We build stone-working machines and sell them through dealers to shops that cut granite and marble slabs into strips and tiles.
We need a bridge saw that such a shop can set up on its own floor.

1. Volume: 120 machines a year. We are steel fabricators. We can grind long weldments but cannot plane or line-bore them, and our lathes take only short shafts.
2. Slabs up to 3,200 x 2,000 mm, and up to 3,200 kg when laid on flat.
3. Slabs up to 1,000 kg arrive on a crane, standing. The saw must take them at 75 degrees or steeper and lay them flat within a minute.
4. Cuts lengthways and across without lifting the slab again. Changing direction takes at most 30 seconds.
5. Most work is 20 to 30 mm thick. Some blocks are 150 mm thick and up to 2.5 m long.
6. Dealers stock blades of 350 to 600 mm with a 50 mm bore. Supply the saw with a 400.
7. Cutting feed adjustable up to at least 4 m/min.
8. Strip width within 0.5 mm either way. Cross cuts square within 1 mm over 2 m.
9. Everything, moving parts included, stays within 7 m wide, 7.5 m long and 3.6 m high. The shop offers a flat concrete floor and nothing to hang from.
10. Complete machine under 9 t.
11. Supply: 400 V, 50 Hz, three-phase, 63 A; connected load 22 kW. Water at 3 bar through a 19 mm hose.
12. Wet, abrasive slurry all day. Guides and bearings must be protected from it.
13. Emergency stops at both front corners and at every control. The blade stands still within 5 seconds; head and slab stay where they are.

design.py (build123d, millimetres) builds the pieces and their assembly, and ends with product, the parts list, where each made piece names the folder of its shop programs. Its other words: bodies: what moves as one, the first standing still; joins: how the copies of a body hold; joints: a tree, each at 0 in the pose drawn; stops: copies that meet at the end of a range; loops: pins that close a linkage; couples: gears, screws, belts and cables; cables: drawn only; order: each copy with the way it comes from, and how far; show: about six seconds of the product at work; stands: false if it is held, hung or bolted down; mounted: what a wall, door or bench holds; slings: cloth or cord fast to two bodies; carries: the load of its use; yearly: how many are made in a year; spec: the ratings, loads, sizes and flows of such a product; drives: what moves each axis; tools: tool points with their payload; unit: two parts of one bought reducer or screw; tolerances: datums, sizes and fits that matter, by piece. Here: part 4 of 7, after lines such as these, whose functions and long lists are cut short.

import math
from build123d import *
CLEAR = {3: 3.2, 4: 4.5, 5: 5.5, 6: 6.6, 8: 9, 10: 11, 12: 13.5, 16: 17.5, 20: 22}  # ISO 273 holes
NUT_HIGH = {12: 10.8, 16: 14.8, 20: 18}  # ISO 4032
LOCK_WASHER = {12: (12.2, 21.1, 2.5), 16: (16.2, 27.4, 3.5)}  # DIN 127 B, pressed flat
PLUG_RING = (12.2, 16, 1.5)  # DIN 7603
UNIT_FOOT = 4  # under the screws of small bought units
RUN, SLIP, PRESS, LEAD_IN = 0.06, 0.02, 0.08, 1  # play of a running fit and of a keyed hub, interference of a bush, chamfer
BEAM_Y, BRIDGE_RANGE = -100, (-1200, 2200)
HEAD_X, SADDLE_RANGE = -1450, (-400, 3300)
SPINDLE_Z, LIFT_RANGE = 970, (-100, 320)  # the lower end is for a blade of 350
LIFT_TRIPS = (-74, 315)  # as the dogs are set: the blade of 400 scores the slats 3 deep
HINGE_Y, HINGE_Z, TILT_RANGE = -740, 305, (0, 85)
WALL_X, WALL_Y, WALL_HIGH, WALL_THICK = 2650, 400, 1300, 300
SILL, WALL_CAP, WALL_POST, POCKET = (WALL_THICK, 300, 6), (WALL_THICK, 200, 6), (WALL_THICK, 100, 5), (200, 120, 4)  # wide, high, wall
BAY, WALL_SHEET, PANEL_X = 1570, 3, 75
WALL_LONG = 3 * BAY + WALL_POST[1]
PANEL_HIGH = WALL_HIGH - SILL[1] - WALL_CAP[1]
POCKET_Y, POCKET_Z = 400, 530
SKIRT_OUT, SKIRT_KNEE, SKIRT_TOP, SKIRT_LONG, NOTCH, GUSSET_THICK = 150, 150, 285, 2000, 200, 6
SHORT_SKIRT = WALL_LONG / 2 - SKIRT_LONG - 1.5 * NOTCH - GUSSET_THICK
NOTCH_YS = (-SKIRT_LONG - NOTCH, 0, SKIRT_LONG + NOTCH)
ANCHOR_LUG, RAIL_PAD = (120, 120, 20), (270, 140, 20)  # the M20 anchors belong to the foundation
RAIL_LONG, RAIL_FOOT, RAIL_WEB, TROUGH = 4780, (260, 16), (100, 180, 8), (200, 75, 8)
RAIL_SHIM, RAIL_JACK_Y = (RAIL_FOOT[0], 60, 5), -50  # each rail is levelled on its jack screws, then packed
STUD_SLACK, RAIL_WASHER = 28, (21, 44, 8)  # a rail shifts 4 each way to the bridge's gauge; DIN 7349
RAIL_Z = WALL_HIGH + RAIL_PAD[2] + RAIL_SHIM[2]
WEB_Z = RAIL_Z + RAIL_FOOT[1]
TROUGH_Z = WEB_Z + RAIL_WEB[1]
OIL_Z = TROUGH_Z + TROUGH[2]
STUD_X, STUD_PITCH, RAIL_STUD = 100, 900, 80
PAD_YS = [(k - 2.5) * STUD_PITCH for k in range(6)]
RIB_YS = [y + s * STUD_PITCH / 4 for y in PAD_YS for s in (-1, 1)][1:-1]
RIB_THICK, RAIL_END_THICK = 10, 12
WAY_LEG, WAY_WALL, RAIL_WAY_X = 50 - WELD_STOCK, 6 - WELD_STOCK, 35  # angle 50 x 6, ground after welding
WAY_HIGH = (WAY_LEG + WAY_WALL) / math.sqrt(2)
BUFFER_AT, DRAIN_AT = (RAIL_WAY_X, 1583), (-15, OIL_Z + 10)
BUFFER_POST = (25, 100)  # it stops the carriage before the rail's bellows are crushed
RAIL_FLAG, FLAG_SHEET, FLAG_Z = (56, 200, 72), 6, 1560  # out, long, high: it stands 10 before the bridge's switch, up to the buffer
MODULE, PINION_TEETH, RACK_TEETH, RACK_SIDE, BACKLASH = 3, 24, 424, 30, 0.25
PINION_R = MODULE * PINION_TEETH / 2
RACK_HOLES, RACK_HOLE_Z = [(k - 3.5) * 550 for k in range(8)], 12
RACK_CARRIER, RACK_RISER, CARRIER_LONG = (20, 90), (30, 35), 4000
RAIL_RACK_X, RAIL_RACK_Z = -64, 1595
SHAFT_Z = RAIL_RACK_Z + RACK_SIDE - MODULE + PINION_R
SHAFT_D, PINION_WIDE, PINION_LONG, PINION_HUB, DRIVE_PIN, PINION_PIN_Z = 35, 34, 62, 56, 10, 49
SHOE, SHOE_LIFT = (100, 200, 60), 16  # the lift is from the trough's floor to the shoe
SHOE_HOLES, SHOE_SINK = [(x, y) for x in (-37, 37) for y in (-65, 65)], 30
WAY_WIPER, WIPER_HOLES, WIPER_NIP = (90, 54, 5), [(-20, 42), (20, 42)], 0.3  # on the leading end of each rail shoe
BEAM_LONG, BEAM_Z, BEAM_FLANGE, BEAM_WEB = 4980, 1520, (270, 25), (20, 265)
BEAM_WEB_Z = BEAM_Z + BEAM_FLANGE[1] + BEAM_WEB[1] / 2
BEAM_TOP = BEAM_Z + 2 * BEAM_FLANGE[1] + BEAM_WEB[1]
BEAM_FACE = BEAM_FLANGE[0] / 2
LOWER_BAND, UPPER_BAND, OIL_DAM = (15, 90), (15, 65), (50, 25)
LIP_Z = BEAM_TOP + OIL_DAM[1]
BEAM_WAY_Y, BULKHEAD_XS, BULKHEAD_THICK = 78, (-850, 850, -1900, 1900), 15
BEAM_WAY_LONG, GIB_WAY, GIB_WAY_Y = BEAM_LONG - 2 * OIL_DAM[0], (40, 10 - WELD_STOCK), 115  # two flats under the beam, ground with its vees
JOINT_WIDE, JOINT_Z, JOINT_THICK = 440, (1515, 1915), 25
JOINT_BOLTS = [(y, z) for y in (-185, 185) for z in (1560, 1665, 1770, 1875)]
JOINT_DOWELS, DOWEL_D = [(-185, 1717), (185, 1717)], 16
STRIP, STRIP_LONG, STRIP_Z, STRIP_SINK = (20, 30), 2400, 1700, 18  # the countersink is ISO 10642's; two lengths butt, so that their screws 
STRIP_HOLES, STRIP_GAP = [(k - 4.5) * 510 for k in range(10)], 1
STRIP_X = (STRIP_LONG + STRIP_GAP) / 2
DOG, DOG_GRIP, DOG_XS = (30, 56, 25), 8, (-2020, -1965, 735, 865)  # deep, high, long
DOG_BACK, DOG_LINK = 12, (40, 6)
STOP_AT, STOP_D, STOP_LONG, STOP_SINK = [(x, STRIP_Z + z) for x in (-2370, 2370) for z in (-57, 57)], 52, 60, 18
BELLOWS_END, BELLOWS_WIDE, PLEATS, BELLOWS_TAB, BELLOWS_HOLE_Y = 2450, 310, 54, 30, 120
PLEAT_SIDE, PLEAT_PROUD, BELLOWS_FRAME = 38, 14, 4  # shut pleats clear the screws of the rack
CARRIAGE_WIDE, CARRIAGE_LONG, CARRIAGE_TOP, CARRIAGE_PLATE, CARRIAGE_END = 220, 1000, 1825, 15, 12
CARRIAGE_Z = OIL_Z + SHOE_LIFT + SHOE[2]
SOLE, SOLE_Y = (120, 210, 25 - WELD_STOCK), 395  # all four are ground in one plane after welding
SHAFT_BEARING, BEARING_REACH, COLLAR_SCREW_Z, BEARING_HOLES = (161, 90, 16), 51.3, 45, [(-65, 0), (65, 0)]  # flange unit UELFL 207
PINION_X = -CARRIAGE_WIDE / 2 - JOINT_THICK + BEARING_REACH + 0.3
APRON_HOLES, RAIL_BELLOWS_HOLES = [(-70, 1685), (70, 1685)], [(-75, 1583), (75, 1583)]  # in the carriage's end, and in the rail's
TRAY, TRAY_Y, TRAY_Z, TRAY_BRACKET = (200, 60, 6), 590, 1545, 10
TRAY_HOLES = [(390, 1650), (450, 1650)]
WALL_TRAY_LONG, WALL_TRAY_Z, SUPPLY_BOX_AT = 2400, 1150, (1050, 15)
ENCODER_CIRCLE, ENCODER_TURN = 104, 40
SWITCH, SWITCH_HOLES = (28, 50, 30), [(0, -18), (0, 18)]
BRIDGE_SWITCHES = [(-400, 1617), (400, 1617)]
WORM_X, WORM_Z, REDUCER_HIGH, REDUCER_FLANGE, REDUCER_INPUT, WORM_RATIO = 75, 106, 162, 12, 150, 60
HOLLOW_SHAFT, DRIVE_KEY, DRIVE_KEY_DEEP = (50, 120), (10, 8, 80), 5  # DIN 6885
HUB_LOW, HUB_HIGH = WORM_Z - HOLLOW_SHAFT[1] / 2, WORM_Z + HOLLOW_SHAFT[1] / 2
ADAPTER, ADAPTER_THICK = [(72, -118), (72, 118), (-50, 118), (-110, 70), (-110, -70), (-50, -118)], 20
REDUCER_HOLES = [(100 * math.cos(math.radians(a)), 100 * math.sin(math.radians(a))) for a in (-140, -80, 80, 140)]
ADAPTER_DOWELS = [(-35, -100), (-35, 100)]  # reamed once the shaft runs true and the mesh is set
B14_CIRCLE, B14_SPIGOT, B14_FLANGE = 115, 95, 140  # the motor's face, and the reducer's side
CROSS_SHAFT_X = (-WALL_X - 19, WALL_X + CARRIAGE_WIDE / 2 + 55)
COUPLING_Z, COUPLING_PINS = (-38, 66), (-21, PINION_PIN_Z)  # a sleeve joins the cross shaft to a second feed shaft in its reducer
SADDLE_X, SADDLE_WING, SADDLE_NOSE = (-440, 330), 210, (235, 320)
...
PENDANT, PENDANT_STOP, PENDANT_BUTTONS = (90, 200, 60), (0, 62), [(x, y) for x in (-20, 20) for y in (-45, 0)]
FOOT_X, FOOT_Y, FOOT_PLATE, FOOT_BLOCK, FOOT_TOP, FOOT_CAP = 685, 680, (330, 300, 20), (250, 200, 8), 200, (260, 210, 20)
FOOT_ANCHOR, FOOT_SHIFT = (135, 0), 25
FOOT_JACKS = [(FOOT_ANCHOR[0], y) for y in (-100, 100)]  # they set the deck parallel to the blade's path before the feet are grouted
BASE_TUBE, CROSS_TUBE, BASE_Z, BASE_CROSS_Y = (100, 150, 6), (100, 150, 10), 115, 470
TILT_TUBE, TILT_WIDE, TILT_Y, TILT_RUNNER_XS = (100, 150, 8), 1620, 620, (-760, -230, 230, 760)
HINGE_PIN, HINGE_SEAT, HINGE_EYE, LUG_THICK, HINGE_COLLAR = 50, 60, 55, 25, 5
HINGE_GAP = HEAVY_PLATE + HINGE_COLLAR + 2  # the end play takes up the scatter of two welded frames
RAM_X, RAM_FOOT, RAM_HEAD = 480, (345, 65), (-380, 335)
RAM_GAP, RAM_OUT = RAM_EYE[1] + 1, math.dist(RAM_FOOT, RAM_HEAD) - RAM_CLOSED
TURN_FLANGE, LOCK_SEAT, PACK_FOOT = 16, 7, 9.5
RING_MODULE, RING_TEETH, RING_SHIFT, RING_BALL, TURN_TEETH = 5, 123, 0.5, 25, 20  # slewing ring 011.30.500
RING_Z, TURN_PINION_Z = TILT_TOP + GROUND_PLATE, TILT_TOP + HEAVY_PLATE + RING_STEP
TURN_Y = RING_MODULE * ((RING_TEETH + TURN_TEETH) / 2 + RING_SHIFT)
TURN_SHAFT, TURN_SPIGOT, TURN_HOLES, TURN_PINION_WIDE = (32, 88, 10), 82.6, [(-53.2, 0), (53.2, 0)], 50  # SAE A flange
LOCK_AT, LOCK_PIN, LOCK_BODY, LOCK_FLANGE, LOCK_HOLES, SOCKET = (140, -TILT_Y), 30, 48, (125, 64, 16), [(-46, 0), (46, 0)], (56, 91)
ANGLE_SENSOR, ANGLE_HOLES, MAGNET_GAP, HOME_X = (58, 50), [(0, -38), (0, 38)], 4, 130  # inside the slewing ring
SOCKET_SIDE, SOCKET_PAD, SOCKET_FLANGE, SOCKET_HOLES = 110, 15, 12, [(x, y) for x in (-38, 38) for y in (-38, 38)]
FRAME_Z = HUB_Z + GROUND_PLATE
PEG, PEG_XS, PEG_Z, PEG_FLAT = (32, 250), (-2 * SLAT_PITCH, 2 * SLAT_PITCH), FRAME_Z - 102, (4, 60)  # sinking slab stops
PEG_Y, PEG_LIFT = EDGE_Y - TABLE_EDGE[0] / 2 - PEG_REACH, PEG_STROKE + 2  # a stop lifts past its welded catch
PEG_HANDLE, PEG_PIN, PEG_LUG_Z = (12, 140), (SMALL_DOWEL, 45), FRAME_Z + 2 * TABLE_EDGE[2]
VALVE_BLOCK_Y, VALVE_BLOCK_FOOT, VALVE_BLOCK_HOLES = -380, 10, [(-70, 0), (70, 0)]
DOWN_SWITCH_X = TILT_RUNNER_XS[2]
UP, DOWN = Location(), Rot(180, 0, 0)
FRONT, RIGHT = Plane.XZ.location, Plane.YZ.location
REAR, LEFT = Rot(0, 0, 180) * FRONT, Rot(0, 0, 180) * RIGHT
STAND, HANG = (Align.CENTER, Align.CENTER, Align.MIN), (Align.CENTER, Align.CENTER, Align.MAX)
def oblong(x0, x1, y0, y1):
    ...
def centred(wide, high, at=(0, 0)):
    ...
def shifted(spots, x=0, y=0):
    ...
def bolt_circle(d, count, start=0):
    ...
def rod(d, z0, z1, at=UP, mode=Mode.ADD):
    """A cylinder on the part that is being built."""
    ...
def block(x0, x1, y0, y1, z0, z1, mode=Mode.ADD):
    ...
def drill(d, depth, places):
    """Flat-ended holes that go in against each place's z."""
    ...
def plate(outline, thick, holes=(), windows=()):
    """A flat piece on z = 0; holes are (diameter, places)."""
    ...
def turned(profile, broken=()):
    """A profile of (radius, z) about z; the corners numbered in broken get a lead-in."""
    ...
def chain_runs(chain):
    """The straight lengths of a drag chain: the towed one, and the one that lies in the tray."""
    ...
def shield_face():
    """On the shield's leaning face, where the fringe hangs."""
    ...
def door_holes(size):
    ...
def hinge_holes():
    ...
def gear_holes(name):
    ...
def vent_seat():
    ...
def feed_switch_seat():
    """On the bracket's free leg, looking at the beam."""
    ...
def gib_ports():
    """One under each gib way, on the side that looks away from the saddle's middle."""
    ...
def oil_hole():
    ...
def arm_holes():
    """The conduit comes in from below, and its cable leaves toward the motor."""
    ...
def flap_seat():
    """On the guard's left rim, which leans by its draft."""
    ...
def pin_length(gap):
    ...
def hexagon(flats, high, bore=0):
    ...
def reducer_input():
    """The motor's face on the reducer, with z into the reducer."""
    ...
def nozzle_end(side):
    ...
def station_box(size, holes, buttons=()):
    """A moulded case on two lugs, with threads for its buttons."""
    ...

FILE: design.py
def make_isolator():
    with BuildPart() as switch:
        add(station_box(ISOLATOR, ISOLATOR_HOLES))
        with Locations((0, 0, ISOLATOR[2])):
            Cylinder(40, 12, align=STAND)
            Box(14, 72, 36, align=STAND)
        rod(9, -7, 7, Pos(0, -24, ISOLATOR[2] + 24) * RIGHT, Mode.SUBTRACT)  # for a padlock
    return switch.part


def make_stop_station():
    return station_box(STOP_STATION, STATION_HOLES, [(0, 0)])


def make_pendant():
    return station_box(PENDANT, (), [PENDANT_STOP, *PENDANT_BUTTONS])


def make_pendant_cradle():
    wide, high, deep = PENDANT
    with BuildPart() as cradle:
        add(plate(centred(wide + 10, ISOLATOR[1] + 44), UNIT_FOOT, [(CLEAR[6], ISOLATOR_HOLES)]))
        block(-wide / 2 - 5, wide / 2 + 5, -high / 2 - 4, 15 - high / 2, 0, deep + 2 * UNIT_FOOT + 1)
        block(-wide / 2 - 1, wide / 2 + 1, -high / 2, 0, UNIT_FOOT, deep + UNIT_FOOT + 1, Mode.SUBTRACT)
        block(-10, 10, -high, 0, deep / 2 - 10, 2 * deep, Mode.SUBTRACT)  # the cord's way out
    return cradle.part


def make_door_gasket():
    wide, high, strip, thick = DOOR_GASKET
    return plate(centred(wide, high), thick, windows=[centred(wide - 2 * strip, high - 2 * strip)])


def make_lead_clip():
    with BuildPart() as clip:
        Box(24, 14, 1, align=STAND)
        Box(8, 8, 7, align=STAND)
        rod(4, -4, 4, Pos(0, 0, 3.2) * FRONT, Mode.SUBTRACT)
    return clip.part


def make_door_hinge():
    d, long = HINGE_BARREL
    with BuildPart() as half:
        rod(d, -long, 0)
        rod(8, 0, long - 10)
        block(-d / 2, UNIT_FOOT - d / 2, -30, 42, -long, 0)  # its outer end stops the open door
        drill(CLEAR[5], UNIT_FOOT, [Pos(UNIT_FOOT - d / 2, d / 2 + BOX_SHEET + DOOR_GAPS[0] + HINGE_SCREW_BACK, z) * RIGHT for z in HINGE_SCREW_ZS])
    return half.part


def make_door_hinge_leaf():
    d, long = HINGE_BARREL
    with BuildPart() as half:
        rod(d, RUN, long)
        block(-40, -2, d / 2 - 4, d / 2, RUN, long)
        rod(8 + RUN, 0, long - 8, mode=Mode.SUBTRACT)
    return half.part


def make_door_lock():
    back, bore = 0.2 - DOOR_GAPS[0] - BOX_SHEET, (12 + RUN) / 2
    return turned([(bore, back), (14, back), (14, 0), (BUTTON_D / 2, 0), (BUTTON_D / 2, 10), (bore, 10)])


def make_door_lock_cam():
    """Its tongue draws behind the shell's lip."""
    back = -DOOR_GAPS[0] - BOX_SHEET
    with BuildPart() as cam:
        block(-34, 10, -9, 9, back - 4, back)
        chamfer(cam.edges().group_by(Axis.Z)[-1], 2.8)
        rod(12, back, 12)
        rod(16, 10.1, 12)
        block(-4, 4, -4, 4, 12, 22)
    return cam.part


def make_air_filter(deep):
    """A louvred hood over a filter mat, with a gasket under its flange; a fan makes it deeper."""
    side, flange = FILTER[0] - 1, FILTER[1]
    with BuildPart() as hood:
        add(plate(centred(flange, flange), UNIT_FOOT, [(CLEAR[5], FILTER_HOLES)]))
        block(-side / 2, side / 2, -side / 2, side / 2, -deep, 22)
        with Locations((0, 0, 22)):
            with GridLocations(0, 15, 1, 7):
                Box(side - 16, 7, 16, mode=Mode.SUBTRACT)
    return hood.part


def make_button_nut():
    return hexagon(27, 6, BUTTON_D)


def make_panel_knob():
    return turned([(0, -8), (2.5, -8), (2.5, 0), (9, 0), (9, 12), (20, 16), (20, 26), (0, 26)], (6,))


def make_line_laser():
    with BuildPart() as laser:
        add(plate(oblong(-32, 32, -40, 26), UNIT_FOOT, [(CLEAR[6], LASER_HOLES)]))
        block(-10, 10, -40, -20, 0, 35)
        rod(26, -45, 45, Pos(0, BLADE_Y - LASER_AT[1], 42) * Rot(0, -110, 0))
    return laser.part


def make_work_lamp():
    with BuildPart() as lamp:
        add(plate(centred(180, 180), UNIT_FOOT, [(CLEAR[5], LAMP_HOLES)]))
        for y in (-90, 84):
            block(-15, 15, y, y + 6, 0, 90)
        for z, wide, long in ((55, 70, 150), (150, 130, 220), (165, 130, 220)):
            with BuildSketch(Plane.XY.offset(z)):
                RectangleRounded(wide, long, 15)
        loft(ruled=True)
    return lamp.part


# ======== Where the copies stand


def spread(frames, spots, z=0, way=UP):
    """Each spot of a pattern, at height z of each frame."""
    return [frame * Pos(*spot, z) * way for frame in (frames if isinstance(frames, list) else [frames]) for spot in spots]


def chain_bend(chain):
    """From the tray's underside, below the arm that tows the chain."""
    _, high, radius, _ = chain
    return Pos(-CHAIN_GRIP - chain_runs(chain)[0], 0, TRAY[2] + high / 2 + radius)


QUARTER, HALF = Rot(0, 0, 90), Rot(0, 0, 180)
BOTH, MIDDLE = [UP, HALF], [(0, 0)]  # right or front first
WALLS = [Pos(0, WALL_Y) * end * Pos(WALL_X, 0) for end in BOTH]
WALL_SIDES = [wall * side for wall in WALLS for side in BOTH]
WALL_FACES = [side * Pos(WALL_THICK / 2, 0) for side in WALL_SIDES]
RAIL_ENDS = [wall * Pos(0, y, WEB_Z) * FRONT for wall in WALLS for y in (-RAIL_LONG / 2, RAIL_LONG / 2 + RAIL_END_THICK)]
RAIL_STUDS = [(x, y) for y in PAD_YS for x in (-STUD_X, STUD_X)]
GUSSET_YS = [y + side for y in NOTCH_YS for side in (GUSSET_THICK - NOTCH / 2, NOTCH / 2)]
ANCHORS = [(ANCHOR_LUG[0] / 2, y) for y in NOTCH_YS]
WALL_TRAY = Pos(WALL_X + (WALL_THICK + TRAY[0]) / 2, 0, WALL_TRAY_Z) * QUARTER
DRAINS = [wall * Pos(DRAIN_AT[0], s * (RAIL_LONG / 2 + RAIL_END_THICK), DRAIN_AT[1]) * way for wall in WALLS for s, way in ((-1, FRONT), (1, REAR))]
BUFFER_POSTS = [wall * Pos(BUFFER_AT[0], s * RAIL_LONG / 2, BUFFER_AT[1]) * way for wall in WALLS for s, way in ((-1, REAR), (1, FRONT))]
SUPPLY_BOX = WALL_TRAY * Pos(*SUPPLY_BOX_AT, TRAY[2]) * QUARTER
STATIONS = spread(UP, [(x, WALL_Y - WALL_LONG / 2 - WALL_SHEET) for x in (WALL_X, -WALL_X)], STATION_Z, FRONT)
STOP_STATIONS, (MAIN_SWITCH, CRADLE) = (spread(STATIONS, [at], STATION_PLATE[2]) for at in (STATION_AT, ISOLATOR_AT))
PENDANT_AT = CRADLE * Pos(0, 0, UNIT_FOOT)
APEX_UP = Pos(0, 0, WAY_HIGH) * Rot(-135, 0, 0)

BRIDGE = Pos(0, BEAM_Y)
CARRIAGES = [BRIDGE * end * Pos(WALL_X, 0) for end in BOTH]
AXLES = [carriage * Pos(0, 0, SHAFT_Z) * RIGHT for carriage in CARRIAGES]  # z runs outward along the cross shaft
SIDE_IN, SIDE_OUT = CARRIAGE_WIDE / 2 - CARRIAGE_PLATE, CARRIAGE_WIDE / 2
APRONS = [carriage * end * Pos(0, -CARRIAGE_LONG / 2 - CARRIAGE_END) for carriage in CARRIAGES for end in BOTH]
SHAFT_BEARINGS = spread(AXLES, MIDDLE, -SIDE_OUT - JOINT_THICK) + spread(AXLES[0], MIDDLE, SIDE_IN, DOWN * HALF)  # the reducer carries the left end
BEAM_FRONT = BRIDGE * Pos(0, -BEAM_FACE) * FRONT
TOOTH = 360 / PINION_TEETH
BRIDGE_PHASE = math.degrees((WALL_Y - BEAM_Y) / PINION_R) % TOOTH
TURNED_AXLES = [AXLES[0] * Rot(0, 0, BRIDGE_PHASE), AXLES[1] * Rot(0, 0, -BRIDGE_PHASE)]
SHIELD_AT = BRIDGE * Pos(SHIELD[0][0], SHIELD_Y, SHIELD[0][1])

HEAD = Pos(HEAD_X, BEAM_Y)
CHEEK_FRONT = HEAD * Pos(0, -CHEEK_Y - HEAVY_PLATE) * FRONT

FEED_AXLE = HEAD * Pos(FEED_X, FEED_Y) * Rot(0, 0, math.degrees(HEAD_X / PINION_R) % TOOTH)
REDUCERS = [AXLES[1] * Pos(0, 0, SIDE_OUT) * Rot(0, 0, -90), HEAD * Pos(FEED_X, FEED_Y, FEED_Z) * HALF]
WHEELS = [TURNED_AXLES[1] * Pos(0, 0, SIDE_OUT), FEED_AXLE * Pos(0, 0, FEED_Z)]
WORMS = [reducer * reducer_input() for reducer in REDUCERS]
PINIONS = spread(TURNED_AXLES, MIDDLE, PINION_X) + [FEED_AXLE * Pos(0, 0, FEED_PINION_Z)]
COUPLING = WHEELS[0] * Pos(0, 0, WORM_Z - FEED_KEY_Z)
RACKS = spread(WALLS, [(RAIL_RACK_X, 0)], RAIL_RACK_Z, QUARTER) + [BRIDGE * Pos(BEAM_RACK_X, RACK_SIDE / 2, BEAM_TOP + RACK_RISER[1] + RACK_SIDE / 2) * FRONT]
SOLES = [(RAIL_WAY_X, -SOLE_Y), (RAIL_WAY_X, SOLE_Y)]
RAIL_SHOES = [carriage * Pos(*at, OIL_Z + SHOE_LIFT) * end for carriage in CARRIAGES for at, end in zip(SOLES, BOTH)]
SHOES = RAIL_SHOES + spread(HEAD, SADDLE_SHOES, BEAM_TOP + SHOE_LIFT, QUARTER)
WAY_WIPERS = spread(RAIL_SHOES, [(0, -SHOE[1] / 2)], 0, FRONT)
GIBS = [HEAD * Pos(x, 0, CHEEK_Z + GIB_SHIM) * end for x, end in zip(GIB_XS, BOTH[::-1])]
GIB_PORTS = [gib * port for gib in GIBS for port in gib_ports()]
GUIDES = [
    *[HEAD * Pos(x, y, ROOF_TOP) * Rot(0, 0, -90 * (y < 0)) for x, y in POSTS],  # oil holes toward their lines
    *[HEAD * Pos(x, y, KEEPER_Z) * DOWN * Rot(0, 0, math.copysign(90, x)) for x, y in POSTS],  # nipples outward
]
CHAINS = {
    WALL_CHAIN: WALL_TRAY * Pos(BEAM_Y + CHAIN_ARM_Y, 0) * chain_bend(WALL_CHAIN),
    BEAM_CHAIN: HEAD * Pos(TOW_X, BEAM_CHAIN_Y, TRAY_Z) * chain_bend(BEAM_CHAIN),
    OIL_CHAIN: HEAD * Pos(TOW_X, OIL_CHAIN_Y, TRAY_Z) * HALF * chain_bend(OIL_CHAIN),
}
LIFT_DOGS = [HEAD * Pos(PIPE_X, PIPE_Y, LIFT_SWITCHES[1 - k][1] - trip) * Rot(0, 180 * k, 0) for k, trip in enumerate(LIFT_TRIPS)]
LIFT = HEAD * Pos(0, LIFT_Y, ROOF_TOP)
SPINDLE, NOSE = HEAD * Pos(0, 0, SPINDLE_Z) * REAR, HEAD * Pos(0, 0, SPINDLE_Z) * FRONT
CARTRIDGES = [NOSE * Pos(0, 0, -NOSE_Y), SPINDLE * Pos(0, 0, TAIL_Y)]
CAPS = [CARTRIDGES[0] * Pos(0, 0, CAP_NIP), CARTRIDGES[1]]
PULLEYS = [HEAD * Pos(0, PULLEY_Y, z) * REAR for z in (SPINDLE_Z, MOTOR_Z)]
ARBOR = NOSE * Pos(0, 0, -ARBOR_Y)
GUARD_AT = NOSE * Pos(0, 0, GUARD_BACK + GUARD_DEEP - GUARD_WALL - GUARD_Y)
VALVE = HEAD * Pos(VALVE_X, VALVE_Y, VALVE_Z) * FRONT
MANIFOLD_AT = HEAD * Pos(VALVE_X, VALVE_Y - VALVE_LONG - MANIFOLD[1] / 2, VALVE_Z)
NOZZLES = {side: MANIFOLD_AT * Pos(-MANIFOLD[0] / 2, side * NOZZLE_Y, -NOZZLE_DROP) for side in (-1, 1)}
CABLE_ARM = HEAD * Pos(ARM_X, sum(ARM_Y) / 2, ARM_Z + ARM[1] / 2)
OUTER_CLAMPS = [HEAD * Pos(2 * PIPE_X - SLIDE_EAR, PIPE_Y, z) for z in PLATE_ZS]

IN_CABINET = BRIDGE * Pos(*CABINET_AT, BOX_Z) * QUARTER
PLINTHS = [IN_CABINET, BRIDGE * Pos(*PUMP_PLINTH_AT, BOX_Z) * QUARTER]
IN_PUMP_BOX, IN_CONSOLE = PLINTHS[1] * Pos(PUMP_BOX_SHIFT, 0), BRIDGE * Pos(*CONSOLE_AT, CARRIAGE_TOP)
BOXES = [(IN_CABINET, CABINET, CABINET_GLANDS), (IN_PUMP_BOX, PUMP_BOX, PUMP_GLANDS), (IN_CONSOLE, CONSOLE, CONSOLE_GLANDS)]
FRONTS = [box * Pos(0, -size[1] / 2) * FRONT for box, size, _ in BOXES]
DOORS = [front * Pos(0, 0, gap) for front, gap in zip(FRONTS, DOOR_GAPS)]
SILLS = [spread(front, [(0, BOX_LID + BOX_SILL / 2), (0, size[2] - BOX_LID - BOX_SILL / 2)], -BOX_SHEET) for front, (_, size, _) in zip(FRONTS, BOXES)]
DOOR_HINGES = spread(DOORS[0], [((CABINET[0] + HINGE_BARREL[0]) / 2, y) for y in DOOR_FITTINGS], BOX_SHEET + HINGE_BARREL[0] / 2, Rot(-90, 0, 0))
DOOR_LOCKS, FILTERS = spread(DOORS[0], [(DOOR_LOCK_X, y) for y in DOOR_FITTINGS]), spread(DOORS[0], FILTERS_AT, BOX_SHEET)
GLANDS = [box * Pos(size[0] / 2, y, z) * RIGHT for box, size, spots in BOXES for y, z in spots]
SMALL_GLANDS = [IN_CABINET * Pos(CABINET[0] / 2, y, z) * RIGHT for y, z in SENSOR_GLANDS] + spread(IN_PUMP_BOX, [LAMP_GLAND], PUMP_BOX[2])
GEAR_AT = IN_CABINET * Pos(0, CABINET[1] / 2 - BOX_SHEET - GEAR_PLATE[2], CABINET[2] / 2) * FRONT
BOARD_ON = GEAR_AT * Pos(*BOARD_AT)
EARTHS = [GEAR_AT * Pos(*GEAR_EARTH), WALL_TRAY * Pos(*TRAY_EARTH, TRAY[2]) * Rot(0, 0, -90), HEAD * Pos(*ROOF_EARTH, ROOF_TOP) * QUARTER, DOORS[0] * Pos(*PANEL_EARTH) * DOWN]

FEET = [Pos(0, y) * side * Pos(FOOT_X, 0) for y in (-FOOT_Y, FOOT_Y) for side in BOTH]
HINGES = [Pos(x, HINGE_Y, HINGE_Z) * RIGHT for x in (FOOT_X, -FOOT_X)]
RAM_FEET, RAM_HEADS = ([Pos(x, *pin) * RIGHT for x in (RAM_X, -RAM_X)] for pin in (RAM_FOOT, RAM_HEAD))
RAMS = [Pos(x, *RAM_FOOT) * Rot(math.degrees(math.atan2(RAM_FOOT[0] - RAM_HEAD[0], RAM_HEAD[1] - RAM_FOOT[1])), 0, 0) for x in (RAM_X, -RAM_X)]
HINGE_PINS, RAM_PINS = spread(HINGES, MIDDLE, HINGE_GAP / 2 + LUG_THICK), spread(RAM_FEET + RAM_HEADS, MIDDLE, RAM_GAP / 2 + LUG_THICK)
TURN_AXLE = Pos(0, TURN_Y) * Rot(0, 0, (RING_TEETH / 4 % 1 - 0.5) * 360 / TURN_TEETH - 90)
END_WASHERS = [
    TURN_AXLE * Pos(0, 0, TURN_PINION_Z + TURN_PINION_WIDE),
    *spread(HINGE_PINS, MIDDLE, -pin_length(HINGE_GAP), DOWN),
    *spread(RAM_PINS, MIDDLE, -pin_length(RAM_GAP), DOWN),
    WHEELS[1] * Pos(0, 0, HUB_HIGH),
]
SOCKET_PADS = [Rot(0, 0, 90 * k) * Pos(*LOCK_AT, FRAME_Z - SOCKET_PAD) for k in range(4)]
LOCK_SOCKETS = spread(SOCKET_PADS, MIDDLE, -SOCKET_FLANGE - SOCKET[1])
PEGS = [Pos(x, -PEG_Y, PEG_Z) for x in PEG_XS]
PEG_PADS = spread(PEGS, MIDDLE, PEG_LUG_Z - PEG_Z, DOWN)
VALVE_BLOCK = Pos(TILT_WIDE / 2, VALVE_BLOCK_Y, HINGE_Z) * RIGHT
FEED_BRACKETS = [HEAD * Pos(x, -CHEEK_Y - HEAVY_PLATE / 2, STRIP_Z) * way for x, way in zip(SADDLE_X, (LEFT * HALF, RIGHT))]
SWITCHES = [  # each senses along its z: bridge, feed, lift, table down, table home
    *spread(AXLES[0], shifted(BRIDGE_SWITCHES, y=-SHAFT_Z), SIDE_OUT, QUARTER),
    *[bracket * feed_switch_seat() for bracket in FEED_BRACKETS],
    *spread(CHEEK_FRONT, LIFT_SWITCHES),
    Pos(DOWN_SWITCH_X, BASE_CROSS_Y, BASE_Z + CROSS_TUBE[1] / 2),
    Pos(HOME_X, 0, RING_Z),
]


def forks(pins, gap, thick=LUG_THICK):
    return [pin * Pos(0, 0, z) for pin in pins for z in (gap / 2, -gap / 2 - thick)]


def chain_ends(chain):
    """The towed end and the lying one; the oil chain hangs under the tow arm."""
    (_, high, radius, _), (towed, lying) = chain, chain_runs(chain)
    ends = (Pos(towed, 0, radius) * (DOWN if chain == OIL_CHAIN else UP), Pos(lying, 0, -radius))
    return [CHAINS[chain] * end * Pos(0, 0, -high / 2) for end in ends]


PLACES = {
    # Walls and rails
    "Wall sill": spread(WALLS, MIDDLE, SILL[1] / 2),
    "Wall post": spread(WALLS, [(0, (k - 1.5) * BAY) for k in range(4)], SILL[1] + PANEL_HIGH / 2),
    "Wall cap": spread(WALLS, MIDDLE, WALL_HIGH - WALL_CAP[1] / 2),
    "Wall end": spread(WALL_SIDES, [(0, -WALL_LONG / 2)], 0, FRONT),
    "Wall panel": spread(WALL_SIDES, [(PANEL_X, -BAY), (PANEL_X, BAY)], SILL[1], RIGHT),
    "Pocket panel": spread(WALL_SIDES, [(PANEL_X, 0)], SILL[1], RIGHT),
    "Lifting pocket": spread(WALLS, [(0, -POCKET_Y), (0, POCKET_Y)], POCKET_Z),
    "Long skirt": spread(WALL_FACES, [(0, s * (NOTCH + SKIRT_LONG) / 2) for s in (-1, 1)]),
    "Short skirt": spread(WALL_FACES, [(0, s * ((WALL_LONG - SHORT_SKIRT) / 2 - GUSSET_THICK)) for s in (-1, 1)]),
    "Skirt gusset": spread(WALL_FACES, [(0, y) for y in (GUSSET_THICK - WALL_LONG / 2, *GUSSET_YS, WALL_LONG / 2)], 0, FRONT),
    "Anchor lug": spread(WALL_FACES, ANCHORS),
    "Rail pad": spread(WALLS, [(0, y) for y in PAD_YS], WALL_HIGH),
    "Rail stud": spread(WALLS, RAIL_STUDS, WALL_HIGH + RAIL_STUD + 1),
    "Rail shim": spread(WALLS, [(0, y) for y in PAD_YS], RAIL_Z - RAIL_SHIM[2]),
    "Rail jack": spread(WALLS, shifted(RAIL_STUDS, y=RAIL_JACK_Y), RAIL_Z - RAIL_SHIM[2] + 35),
    "Rail washer": spread(WALLS, RAIL_STUDS, WEB_Z),
    "Rail nut": spread(WALLS, RAIL_STUDS, WEB_Z + RAIL_WASHER[2]),
    "Rail foot": spread(WALLS, MIDDLE, RAIL_Z + RAIL_FOOT[1] / 2),
    "Rail web": spread(WALLS, MIDDLE, WEB_Z + RAIL_WEB[1] / 2),
    "Rail trough": spread(WALLS, MIDDLE, TROUGH_Z, QUARTER),
    "Rail rib": spread(WALL_SIDES, [(0, y + RIB_THICK / 2) for y in RIB_YS], WEB_Z, FRONT),
    "Rail end": RAIL_ENDS,
    "Rail way": spread(WALLS, [(RAIL_WAY_X, 0)], OIL_Z, QUARTER * APEX_UP),
    "Rail flag": [CARRIAGES[0] * Pos(TROUGH[0] / 2, end + y + math.copysign(RAIL_FLAG[1] / 2, y), FLAG_Z) for end, (y, _) in zip(BRIDGE_RANGE, BRIDGE_SWITCHES)],
    "Buffer post": BUFFER_POSTS,
    "Rail buffer": spread(BUFFER_POSTS, MIDDLE, BUFFER_POST[1]),
    "Rail bellows end screw": [wall * Pos(x, s * (RAIL_LONG / 2 + RAIL_END_THICK + BELLOWS_FRAME), z) * way for wall in WALLS for s, way in ((-1, FRONT), (1, REAR)) for x, z in RAIL_BELLOWS_HOLES],
    "Plug ring": DRAINS,
    "Drain plug": spread(DRAINS, MIDDLE, PLUG_RING[2]),
    "Rack carrier": spread(WALLS, [(RAIL_RACK_X + (RACK_SIDE + RACK_CARRIER[0]) / 2, 0)], OIL_Z + RACK_CARRIER[1] / 2),
    "Rack": RACKS,
    "Rack screw": spread(RACKS, [(x, RACK_SIDE / 2) for x in RACK_HOLES], RACK_HOLE_Z, REAR),
    "Wall tray": [WALL_TRAY],
    "Supply box": [SUPPLY_BOX],
    "Supply box screw": spread(SUPPLY_BOX, JUNCTION_HOLES, UNIT_FOOT),
    "Station plate": STATIONS,
    "Isolator": [MAIN_SWITCH],
    "Stop station": STOP_STATIONS,
    "Pendant cradle": [CRADLE],
    "Station screw": spread(STOP_STATIONS, STATION_HOLES, UNIT_FOOT) + spread([MAIN_SWITCH, CRADLE], ISOLATOR_HOLES, UNIT_FOOT),
    "Pendant": [PENDANT_AT],
    "Pendant button": spread(PENDANT_AT, PENDANT_BUTTONS, PENDANT[2]),
    "Station stop button": spread(STOP_STATIONS, MIDDLE, STOP_STATION[2]) + spread(PENDANT_AT, [PENDANT_STOP], PENDANT[2]),
    # Bridge
    "Beam flange": [BRIDGE * Pos(0, 0, z) for z in (BEAM_Z + BEAM_FLANGE[1] / 2, BEAM_TOP - BEAM_FLANGE[1] / 2)],
    "Front web": [BRIDGE * Pos(0, BEAM_WEB[0] / 2 - BEAM_FACE, BEAM_WEB_Z)],
    "Rear web": [BRIDGE * Pos(0, BEAM_FACE - BEAM_WEB[0] / 2, BEAM_WEB_Z)],
    "Lower band": [BRIDGE * side * Pos(0, -BEAM_FACE - LOWER_BAND[0] / 2, BEAM_Z + LOWER_BAND[1] / 2) for side in BOTH],
    "Upper band": [BRIDGE * side * Pos(0, -BEAM_FACE - UPPER_BAND[0] / 2, LIP_Z - UPPER_BAND[1] / 2) for side in BOTH],
    "Beam bulkhead": spread(BRIDGE, [(x - BULKHEAD_THICK / 2, 0) for x in BULKHEAD_XS], SHAFT_Z, RIGHT),
    "Beam end": spread(AXLES, MIDDLE, BEAM_LONG / 2 - WALL_X),
    "Beam way": spread(BRIDGE, [(0, -BEAM_WAY_Y), (0, BEAM_WAY_Y)], BEAM_TOP, APEX_UP),
    "Gib way": spread(BRIDGE, [(0, -GIB_WAY_Y), (0, GIB_WAY_Y)], BEAM_Z - GIB_WAY[1] / 2),
    "Oil dam": [BRIDGE * end * Pos((BEAM_LONG - OIL_DAM[0]) / 2, 0, BEAM_TOP) for end in BOTH],
    "Rack riser": [BRIDGE * Pos(BEAM_RACK_X, 0, BEAM_TOP + RACK_RISER[1] / 2)],
    "Dog strip": [BRIDGE * Pos(0, -BEAM_FACE - STRIP[0] / 2, STRIP_Z) * Rot(0, turn, 0) * Pos(STRIP_X, 0) for turn in (0, 180)],
    "Strip screw": spread(BEAM_FRONT, [(x, STRIP_Z) for x in STRIP_HOLES], STRIP[0]),
    "Feed dog": spread(BRIDGE, [(x - DOG[2] / 2, -BEAM_FACE - STRIP[0]) for x in DOG_XS], STRIP_Z, RIGHT),
    "Feed dog screw": spread(BEAM_FRONT, [(x, STRIP_Z + STRIP[1] / 2 + 20) for x in DOG_XS], STRIP[0] - DOG_GRIP, Rot(-90, 0, 0)),
    "Dog link": spread(BEAM_FRONT, [(sum(DOG_XS[2:]) / 2, STRIP_Z)], STRIP[0] + DOG_BACK - DOG_LINK[1]),
    "Saddle stop": spread(BEAM_FRONT, STOP_AT),
    "Stop screw": spread(BEAM_FRONT, STOP_AT, STOP_LONG - STOP_SINK),
    "Carriage flange": spread(AXLES, MIDDLE, -SIDE_OUT - JOINT_THICK),
    "Beam bolt": spread(AXLES, shifted(JOINT_BOLTS, y=-SHAFT_Z), BEAM_LONG / 2 - WALL_X, DOWN),
    "Beam dowel": spread(AXLES, shifted(JOINT_DOWELS, y=-SHAFT_Z), -SIDE_OUT, DOWN),
    "Inner side": spread(BRIDGE, [(WALL_X - SIDE_OUT, 0), (SIDE_IN - WALL_X, 0)], SHAFT_Z, RIGHT),
    "Encoder side": [AXLES[0] * Pos(0, 0, SIDE_IN)],
    "Drive side": [AXLES[1] * Pos(0, 0, SIDE_IN)],
    "Right top": [BRIDGE * Pos(WALL_X, 0, CARRIAGE_TOP - CARRIAGE_PLATE)],
    "Left top": [BRIDGE * Pos(-WALL_X, 0, CARRIAGE_TOP - CARRIAGE_PLATE)],
    "Carriage end": spread(CARRIAGES, [(0, -CARRIAGE_LONG / 2), (0, CARRIAGE_LONG / 2 + CARRIAGE_END)], CARRIAGE_Z, FRONT),
    "Carriage bulkhead": spread(CARRIAGES, [(0, SOLE[1] / 2 - SOLE_Y + CARRIAGE_END), (0, SOLE_Y - SOLE[1] / 2)], CARRIAGE_Z, FRONT),
    "Carriage sole": spread(CARRIAGES, SOLES, CARRIAGE_Z + SOLE[2], DOWN),
    "Way wiper": WAY_WIPERS,
    "Wiper screw": spread(WAY_WIPERS, WIPER_HOLES, WAY_WIPER[2]),
    "Way shoe": SHOES,
    "Way liner": SHOES,
    "Shoe screw": spread(SHOES, SHOE_HOLES, SHOE_SINK, DOWN),
    "Shaft bearing": SHAFT_BEARINGS,
    "Shaft bearing ring": SHAFT_BEARINGS,
    "Collar screw": spread(SHAFT_BEARINGS, [(0, (RUN - SHAFT_D) / 2 - 10)], COLLAR_SCREW_Z, FRONT),
    "Shaft bearing screw": spread(SHAFT_BEARINGS, BEARING_HOLES, SHAFT_BEARING[2]),
    "Cross shaft": [BRIDGE * Pos(CROSS_SHAFT_X[0], 0, SHAFT_Z) * RIGHT * Rot(0, 0, BRIDGE_PHASE) * HALF],
    "Pinion": PINIONS,
    "Pinion pin": spread(PINIONS, [(0, 25)], PINION_PIN_Z, FRONT),
    "Shaft coupling": [COUPLING],
    "Coupling pin": [COUPLING * Pos(0, 25, z) * FRONT for z in COUPLING_PINS],
    "Front rail bellows": APRONS[::3],
    "Rear rail bellows": APRONS[1:3],
    "Rail bellows screw": spread([apron * FRONT for apron in APRONS], APRON_HOLES, BELLOWS_FRAME),
    "Beam tray": [BRIDGE * Pos(0, TRAY_Y, TRAY_Z)],
    "Tray bracket": spread(BRIDGE, [(WALL_X - SIDE_OUT - TRAY_BRACKET, TRAY_Y), (SIDE_OUT - WALL_X, TRAY_Y)], TRAY_Z, RIGHT),
    "Tray screw": [BRIDGE * Pos(s * (WALL_X - SIDE_OUT - TRAY_BRACKET), y, z) * way for s, way in ((1, LEFT), (-1, RIGHT)) for y, z in TRAY_HOLES],
    "Chain arm": [CARRIAGES[0] * Pos(SIDE_OUT, CHAIN_ARM_Y, WALL_TRAY_Z + TRAY[2] + 2 * WALL_CHAIN[2] - TOW_ARM[2]) * QUARTER],
    "Splash shield": [SHIELD_AT],
    "Shield wing": spread(SHIELD_AT, [(0, -SHIELD_WIDE / 2), (0, SHIELD_WIDE / 2 + SHIELD_SHEET)], 0, FRONT),
    "Shield screw": spread(BRIDGE, SHIELD_HOLES, CARRIAGE_TOP + SHIELD_SHEET),
    "Shield fringe": [SHIELD_AT * shield_face()],
    "Fringe screw": spread(SHIELD_AT * shield_face(), FRINGE_HOLES, FRINGE[2]),
    "Right bellows": [BRIDGE * Pos(BELLOWS_END, 0, LIP_Z)],
    "Left bellows": [BRIDGE * HALF * Pos(BELLOWS_END, 0, LIP_Z)],
    "Bellows end screw": spread([BRIDGE * end for end in BOTH], [(BELLOWS_END + BELLOWS_TAB / 2, s * BELLOWS_HOLE_Y) for s in (-1, 1)], LIP_Z + BELLOWS_FRAME),
    "Bellows saddle screw": spread(HEAD, BELLOWS_TABS, ROOF_TOP + BELLOWS_FRAME),
    "Chain bracket": chain_ends(WALL_CHAIN) + chain_ends(BEAM_CHAIN),
    "Oil chain bracket": chain_ends(OIL_CHAIN),
    "Chain screw": spread([end for chain in CHAINS for end in chain_ends(chain)], [(along, 0) for along in CHAIN_HOLES], UNIT_FOOT),
    # Travel drives: the bridge's first, then the saddle's
    "Reducer housing": REDUCERS,
    "Reducer wheel": WHEELS,
    "Reducer worm": WORMS,
    "Adapter flange": REDUCERS,
    "Adapter neck": spread(REDUCERS, MIDDLE, ADAPTER_THICK),
    "Adapter screw": spread(REDUCERS, bolt_circle(B14_CIRCLE, 4, 45), ADAPTER_THICK, DOWN),
    "Reducer screw": spread(REDUCERS, REDUCER_HOLES, ADAPTER_THICK),
    "Adapter dowel": spread(REDUCERS, ADAPTER_DOWELS, -CARRIAGE_PLATE),
    "Reducer key": spread(WHEELS, [(SHAFT_D / 2 - DRIVE_KEY_DEEP, 0)], WORM_Z, RIGHT),
    "Travel motor": WORMS,
    "Travel rotor": WORMS,
    "Travel motor screw": spread(WORMS, bolt_circle(B14_CIRCLE, 4, 45), REDUCER_FLANGE),
    "Encoder": [AXLES[0] * Pos(0, 0, SIDE_OUT) * Rot(0, 0, ENCODER_TURN)],
    "Encoder hub": [AXLES[0] * Pos(0, 0, SIDE_OUT)],
    "Encoder screw": spread(AXLES[0], bolt_circle(ENCODER_CIRCLE, 2, ENCODER_TURN), SIDE_OUT + UNIT_FOOT),
    "Proximity switch": SWITCHES,
    "Switch screw": spread(SWITCHES, SWITCH_HOLES, SWITCH[2]),
    # Enclosures and controls
    "Plinth": spread(PLINTHS, MIDDLE, -PLINTH[1] / 2),
    "Plinth cap": spread(PLINTHS, [(-PLINTH_LONG / 2, 0), (PLINTH_LONG / 2 - BOX_LID, 0)], -PLINTH[1] / 2, RIGHT),
    "Plinth screw": spread(PLINTHS, PLINTH_HOLES, BOX_LID),
    "Cabinet shell": [IN_CABINET],
    "Cabinet floor": [IN_CABINET],
    "Cabinet roof": [IN_CABINET * Pos(0, 0, CABINET[2] - BOX_LID)],
    "Cabinet sill": SILLS[0],
    "Door hinge": DOOR_HINGES,
    "Hinge nut": [IN_CABINET * hole * Pos(0, 0, -BOX_SHEET) * DOWN for hole in hinge_holes()],
    "Hinge screw": [IN_CABINET * hole * Pos(0, 0, UNIT_FOOT) for hole in hinge_holes()],
    "Door gasket": [FRONTS[0] * Pos(0, CABINET[2] / 2)],
    "Gear plate": [GEAR_AT],
    "Main breaker": spread(GEAR_AT, GEAR["Main breaker"][1]),
    "Main contactor": spread(GEAR_AT, GEAR["Main contactor"][1]),
    "Soft starter": spread(GEAR_AT, GEAR["Soft starter"][1]),
    "Inverter": spread(GEAR_AT, GEAR["Inverter"][1]),
    "Branch breaker": spread(GEAR_AT, GEAR["Branch breaker"][1]),
    "Pump starter": spread(GEAR_AT, GEAR["Pump starter"][1]),
    "Power supply": spread(GEAR_AT, GEAR["Power supply"][1]),
    "Safety relay": spread(GEAR_AT, GEAR["Safety relay"][1]),
    "Controller": spread(GEAR_AT, GEAR["Controller"][1]),
    "Terminal rail": spread(GEAR_AT, GEAR["Terminal rail"][1]),
    "Switchgear screw": [screw for name, (_, spots) in GEAR.items() for screw in spread(spread(GEAR_AT, spots), gear_holes(name), UNIT_FOOT)],
    "Earth lug": EARTHS,
    "Earth screw": spread(EARTHS, MIDDLE, EARTH_LUG),
    "Relay board": [BOARD_ON * Pos(0, 0, BOARD_STAND)],
    "Board standoff": spread(BOARD_ON, BOARD_HOLES),
    "Board screw": spread(BOARD_ON, BOARD_HOLES, BOARD_STAND + BOARD[2]),
    "Cable gland": GLANDS,
    "Gland nut": spread(GLANDS, MIDDLE, -BOX_SHEET, DOWN),
    "Small gland": SMALL_GLANDS,
    "Small gland nut": spread(SMALL_GLANDS[:-1], MIDDLE, -BOX_SHEET, DOWN) + spread(SMALL_GLANDS[-1], MIDDLE, -BOX_LID, DOWN),
    "Pump box shell": [IN_PUMP_BOX],
    "Pump box floor": [IN_PUMP_BOX],
    "Pump box roof": [IN_PUMP_BOX * Pos(0, 0, PUMP_BOX[2] - BOX_LID)],
    "Vent plug": [IN_PUMP_BOX * vent_seat()],
    "Pump box front panel": DOORS[1:2],
    "Pump box rear panel": DOORS[1:2],
    "Panel knob": spread(DOORS[1], [LATCH_AT], BOX_SHEET),
    "Lift pump": [IN_PUMP_BOX * Pos(0, 0, BOX_LID)],

    "Lift pump screw": spread(IN_PUMP_BOX, LIFT_PUMP_HOLES, BOX_LID + PACK_FOOT),
    "Work lamp": [IN_PUMP_BOX * Pos(LAMP_X, 0, PUMP_BOX[2])],
    "Lamp screw": spread(IN_PUMP_BOX, shifted(LAMP_HOLES, LAMP_X), PUMP_BOX[2] + UNIT_FOOT),
    "Console shell": [IN_CONSOLE],
    "Console floor": [IN_CONSOLE],
    "Console roof": [IN_CONSOLE * Pos(0, 0, CONSOLE[2] - BOX_LID)],
    "Console sill": SILLS[2],
    "Console gasket": FRONTS[2:],
    "Console panel": DOORS[2:],
    "Console screw": spread(IN_CONSOLE, CONSOLE_HOLES, BOX_LID),
    "Touch screen": spread(DOORS[2], [SCREEN_AT], BOX_SHEET),
    "Screen screw": spread(DOORS[2], shifted(SCREEN_HOLES, *SCREEN_AT), BOX_SHEET + UNIT_FOOT),
    "Push button": spread(DOORS[2], BUTTONS, BOX_SHEET),
    "Stop button": spread(DOORS[2], [STOP_BUTTON_AT], BOX_SHEET),
    "Button nut": spread(DOORS[2], [*BUTTONS, STOP_BUTTON_AT], 0, DOWN),
    "Panel nut": [nut for k in (1, 2) for nut in spread(FRONTS[k], door_holes(BOXES[k][1]), -BOX_SHEET, DOWN)],
    "Clinch nut": [
        *spread(SHIELD_AT * shield_face(), FRINGE_HOLES, -SHIELD_SHEET, DOWN),
        *spread(DOORS[2], shifted(SCREEN_HOLES, *SCREEN_AT), 0, DOWN),
        *spread(DOORS[1], [LATCH_AT], 0, DOWN),
        *spread(IN_PUMP_BOX, shifted(LAMP_HOLES, LAMP_X), PUMP_BOX[2] - BOX_LID, DOWN),
    ],
    "Panel screw": [screw for k in (1, 2) for screw in spread(DOORS[k], door_holes(BOXES[k][1]), BOX_SHEET)],
    "Line laser": spread(BRIDGE, [LASER_AT], CARRIAGE_TOP),
    "Laser screw": spread(BRIDGE, shifted(LASER_HOLES, *LASER_AT), CARRIAGE_TOP + UNIT_FOOT),
    "Cabinet panel": DOORS[:1],
    "Door hinge leaf": DOOR_HINGES,
    "Door nut": spread(DOORS[0], [PANEL_EARTH], BOX_SHEET) + spread(FILTERS, FILTER_HOLES, -BOX_SHEET, DOWN),
    "Lead clip": [EARTHS[3] * Pos(0, 36)],
    "Filter fan": FILTERS[:1],
    "Air filter": FILTERS[1:],
    "Filter screw": spread(FILTERS, FILTER_HOLES, UNIT_FOOT),
    "Door lock": DOOR_LOCKS,
    "Door lock nut": spread(DOOR_LOCKS, MIDDLE, BOX_SHEET),
    "Door lock cam": DOOR_LOCKS,
    # Saddle
    "Saddle roof": [HEAD * Pos(0, 0, ROOF_Z)],
    "Front cheek": [HEAD * Pos(0, -CHEEK_Y, CHEEK_Z) * FRONT],
    "Rear cheek": [HEAD * Pos(0, CHEEK_Y + HEAVY_PLATE, CHEEK_Z) * FRONT],
    "Cheek pad": [CHEEK_FRONT * Pos(SADDLE_X[0], CHEEK_Z)],
    "Post housing": [HEAD * side * Pos(0, -CHEEK_Y - HEAVY_PLATE, CHEEK_Z + 1) for side in BOTH],
    "Keeper plate": [HEAD * Pos(0, 0, KEEPER_Z)],
    "Saddle dowel": spread(HEAD, CHEEK_DOWELS, ROOF_Z - 20) + spread(HEAD, CHEEK_DOWELS, CHEEK_Z + 20, DOWN),
    "Roof screw": spread(HEAD, CHEEK_SCREWS, ROOF_TOP),
    "Keeper screw": spread(HEAD, CHEEK_SCREWS, KEEPER_Z, DOWN),
    "Gib shim": spread(HEAD, [(x, 0) for x in GIB_XS], CHEEK_Z),
    "Gib": GIBS,
    "Gib nipple": GIB_PORTS,
    "Gib wiper": GIB_PORTS,
    "Gib wiper screw": spread(GIB_PORTS, GIB_WIPER_HOLES, GIB_WIPER_THICK),
    "Gib screw": spread(HEAD, GIB_SCREWS, KEEPER_Z, DOWN),
    "Reducer seat": [REDUCERS[1] * Pos(0, 0, -HEAVY_PLATE)],
    "Feed shaft": [*PINIONS[2:], COUPLING],
    "Support washer": spread(PINIONS[2:], MIDDLE, PINION_LONG),
    "Feed bearing inner": spread(PINIONS[2:], MIDDLE, PINION_LONG + SUPPORT_WASHER[2]),
    "Feed bearing outer": spread(PINIONS[2:], MIDDLE, PINION_LONG + SUPPORT_WASHER[2]),
    "Feed spacer": spread(PINIONS[2:], MIDDLE, FEED_LAND[1]),
    "Guide bush": GUIDES,
    "Post wiper": spread(GUIDES, MIDDLE, GUIDE_COLLAR - WIPER[1]),
    "Guide nipple": [guide * oil_hole() for guide in GUIDES[4:]],
    "Lift barrel": [LIFT],
    "Lift barrel screw": spread(LIFT, LIFT_HOLES, LIFT_FLANGE),
    "Way oiler": spread(CHEEK_FRONT, [OILER_AT]),
    "Oiler screw": spread(CHEEK_FRONT, shifted(OILER_HOLES, *OILER_AT), UNIT_FOOT),
    "Switch bracket": FEED_BRACKETS,
    "Bracket screw": spread(FEED_BRACKETS, BRACKET_HOLES, BRACKET_SHEET),
    "Scale reader": spread(HEAD, [READER_AT], ROOF_TOP),
    "Reader screw": spread(HEAD, shifted(READER_HOLES, *READER_AT), ROOF_TOP + SWITCH[2]),
    "Junction box": spread(HEAD, [JUNCTION_AT], ROOF_TOP),
    "Junction screw": spread(HEAD, shifted(JUNCTION_HOLES, *JUNCTION_AT), ROOF_TOP + UNIT_FOOT),
    "Tow foot": [HEAD * Pos(TOW_X, TOW_Y, TOW_Z) * FRONT],
    "Tow arm": [HEAD * Pos(TOW_X, TOW_Y, TOW_Z)],
    "Tow screw": [HEAD * Pos(x, TOW_Y, z) * REAR for x, z in TOW_HOLES],
    # Slide
    "Guide post": spread(HEAD, POSTS, BOTTOM_Z + GROUND_PLATE),
    "Top plate": [HEAD * Pos(0, 0, TOP_Z)],
    "Bottom plate": [HEAD * Pos(0, 0, BOTTOM_Z)],
    "Post bolt": spread(HEAD, POSTS, BOTTOM_Z, DOWN) + spread(HEAD, POSTS, TOP_Z + HEAVY_PLATE),
    "Lift rod": [HEAD * Pos(0, LIFT_Y, TOP_Z)],
    "Lift rod nut": [HEAD * Pos(0, LIFT_Y, TOP_Z + HEAVY_PLATE)],
    "Lift scale": spread(HEAD, [SCALE_AT], TOP_Z),
    "Scale screw": spread(HEAD, [SCALE_AT], TOP_Z + HEAVY_PLATE),
    "Jack stud": spread(HEAD, JACKS, TOP_Z + JACK_LONG + 1),
    "Jack nut": spread(HEAD, JACKS, MOTOR_PLATE_Z - NUT_HIGH[20]) + spread(HEAD, JACKS, MOTOR_PLATE_Z + MOTOR_PLATE),
    "Motor plate": [HEAD * Pos(0, 0, MOTOR_PLATE_Z)],
    "Spindle motor": PULLEYS[1:],
    "Spindle rotor": PULLEYS[1:],
    "Motor bolt": spread(HEAD, MOTOR_HOLES, MOTOR_PLATE_Z, DOWN),
    "Motor nut": spread(HEAD, MOTOR_HOLES, MOTOR_Z - MOTOR_HIGH + MOTOR_FOOT),
    "Motor pulley": PULLEYS[1:],
    "Belt": PULLEYS[:1],
    "Belt guard back": [SPINDLE * Pos(0, 0, SLIDE_REAR)],
    "Belt back screw": [HEAD * Pos(0, SLIDE_REAR + COVER_SHEET, z) * REAR for z in PLATE_ZS],
    "Belt guard": [HEAD * Pos(0, SLIDE_REAR + COVER_SHEET, BELT_GUARD_Z[0])],
    "Belt guard end": [HEAD * Pos(0, SLIDE_REAR + COVER_SHEET, z) for z in (BELT_GUARD_Z[0] - COVER_SHEET, BELT_GUARD_Z[1])],
    "Belt guard screw": [HEAD * Pos(s * BELT_GUARD_SCREW_X, SLIDE_REAR + 2 * COVER_SHEET, z) * REAR for s in (-1, 1) for z in PLATE_ZS],
    "Front cover": [HEAD * Pos(0, COVER_Y, COVER_Z[0])],
    "Cover corner": [HEAD * Pos(s * (COVER_HALF - COVER_BEVEL / 2), COVER_Y + COVER_BEVEL, COVER_Z[1] - COVER_BEVEL / 2) * Rot(0, 45 * s, 0) for s in (-1, 1)],
    "Cover screw": [HEAD * Pos(s * COVER_HALF, COVER_SCREW_Y, z) * way for s, way in ((1, RIGHT), (-1, LEFT)) for z in PLATE_ZS],
    "Arm post": spread(HEAD, [ARM_POST_AT], (ARM_Z + TOP_Z + HEAVY_PLATE) / 2),
    "Cable arm": [CABLE_ARM],
    "Arm cap": [HEAD * Pos(ARM_X, ARM_Y[0], ARM_Z + ARM[1] / 2) * FRONT],
    "Cable bush": [CABLE_ARM * hole for hole in arm_holes()],
    "Water pipe": [HEAD * Pos(*PIPE_PATH[0])],
    "Hose tail": [HEAD * Pos(*PIPE_PATH[0]) * REAR * Pos(0, 0, -PIPE_THREAD)],
    "Pipe clamp": [HEAD * Pos(SLIDE_EAR, PIPE_Y, z) * RIGHT for z in PLATE_ZS] + [clamp * LEFT for clamp in OUTER_CLAMPS],
    "Pipe clamp screw": spread([clamp * RIGHT for clamp in OUTER_CLAMPS], CLAMP_HOLES),
    "Lift dog": LIFT_DOGS,
    "Lift dog screw": spread(LIFT_DOGS, [(PIPE_D / 2 + 20, 0)], LIFT_DOG_THICK / 2, RIGHT),
    "Water valve": [VALVE],
    "Water valve handle": [VALVE * Pos(0, 0, VALVE_LONG / 2) * REAR],
    "Water manifold": [MANIFOLD_AT],
    "Manifold plug": [MANIFOLD_AT * Pos(0, 0, MANIFOLD_TOP)],
    "Nozzle hose": [NOZZLES[-1]],
    "Rear nozzle hose": [NOZZLES[1]],
    "Nozzle tip": [port * nozzle_end(side) for side, port in NOZZLES.items()],
    # Spindle and blade guard
    "Spindle box": [HEAD * Pos(0, sum(SPINDLE_BOX_Y) / 2, SPINDLE_Z)],
    "Spindle box end": spread(CARTRIDGES, MIDDLE, -CARTRIDGE_FLANGE[1] - BOX_END),
    "Bearing cartridge": CARTRIDGES,
    "Bearing cap": CAPS,
    "Cartridge O-ring": spread(CARTRIDGES, MIDDLE, CARTRIDGE_CORD_Z),
    "Cap O-ring": spread(CAPS, MIDDLE, CAP_CORD_Z),
    "Cap screw": spread(CAPS, bolt_circle(CAP_CIRCLE, 4, 45), CAP_THICK),
    "Shaft seal": [CAPS[k] * Pos(0, 0, CAP_THICK - n * SEAL[2]) * way for k, n, way in ((0, 2, UP), (0, 0, DOWN), (1, 2, UP))],  # the outer lip faces the water
    "Distance ring": [SPINDLE * Pos(0, 0, TAIL_BEARING_Y + BEARING[2])],
    "Nose bearing outer": [SPINDLE * Pos(0, 0, ARBOR_Y + k * BEARING[2]) for k in (0, 1)],
    "Nose bearing inner": [SPINDLE * Pos(0, 0, ARBOR_Y + k * BEARING[2]) for k in (0, 1)],
    "Tail bearing outer": [SPINDLE * Pos(0, 0, TAIL_BEARING_Y)],
    "Tail bearing inner": [SPINDLE * Pos(0, 0, TAIL_BEARING_Y)],
    "Spindle shaft": [SPINDLE],
    "Bearing spacer": [SPINDLE * Pos(0, 0, ARBOR_Y + 2 * BEARING[2])],
    "Seal sleeve": [SPINDLE * Pos(0, 0, TAIL_BEARING_Y + BEARING[2])],
    "Spindle key": [SPINDLE * Pos(SPINDLE_D / 2 - KEY_DEEP, 0, KEY_Y) * RIGHT],
    "Spindle pulley": PULLEYS[:1],
    "Pulley washer": spread(PULLEYS, MIDDLE, PULLEY_LONG),
    "Pulley lock washer": spread(PULLEYS, MIDDLE, PULLEY_LONG + PULLEY_WASHER[1]),
    "Pulley screw": spread(PULLEYS, MIDDLE, PULLEY_LONG + PULLEY_WASHER[1] + LOCK_WASHER[16][2]),
    "End washer": END_WASHERS,
    "End lock washer": spread(END_WASHERS, MIDDLE, END_WASHER[1]),
    "End screw": spread(END_WASHERS, MIDDLE, END_WASHER[1] + LOCK_WASHER[12][2]),
    "Arbor": [ARBOR],
    "Arbor pin": [ARBOR * Pos(0, 40, ARBOR_PIN_Z) * FRONT],
    "Blade": [ARBOR * Pos(0, 0, ARBOR_FACE)],
    "Blade flange": [ARBOR * Pos(0, 0, ARBOR_FACE + BLADE_CORE)],
    "Arbor nut": [ARBOR * Pos(0, 0, ARBOR_FACE + BLADE_CORE + FLANGE_THICK)],
    "Guard back": [NOSE * Pos(0, 0, -GUARD_Y)],
    "Guard back screw": spread(NOSE, [(x, PLATE_ZS[0] - SPINDLE_Z) for x in GUARD_BOLT_XS], GUARD_BACK - GUARD_Y),
    "Blade guard": [GUARD_AT],
    "Guard hook": spread(NOSE, GUARD_HOOKS, GUARD_BACK - GUARD_Y, DOWN),
    "Guard screw": spread(NOSE, GUARD_SCREWS, -GUARD_Y, DOWN),
    "Guard flap": [GUARD_AT * flap_seat()],
    "Flap screw": spread(GUARD_AT * flap_seat(), FLAP_HOLES, FLAP[2]),
    # Table base
    "Foot plate": spread(FEET, [(FOOT_SHIFT, 0)]),
    "Foot jack": spread(FEET, shifted(FOOT_JACKS, FOOT_SHIFT), 45),
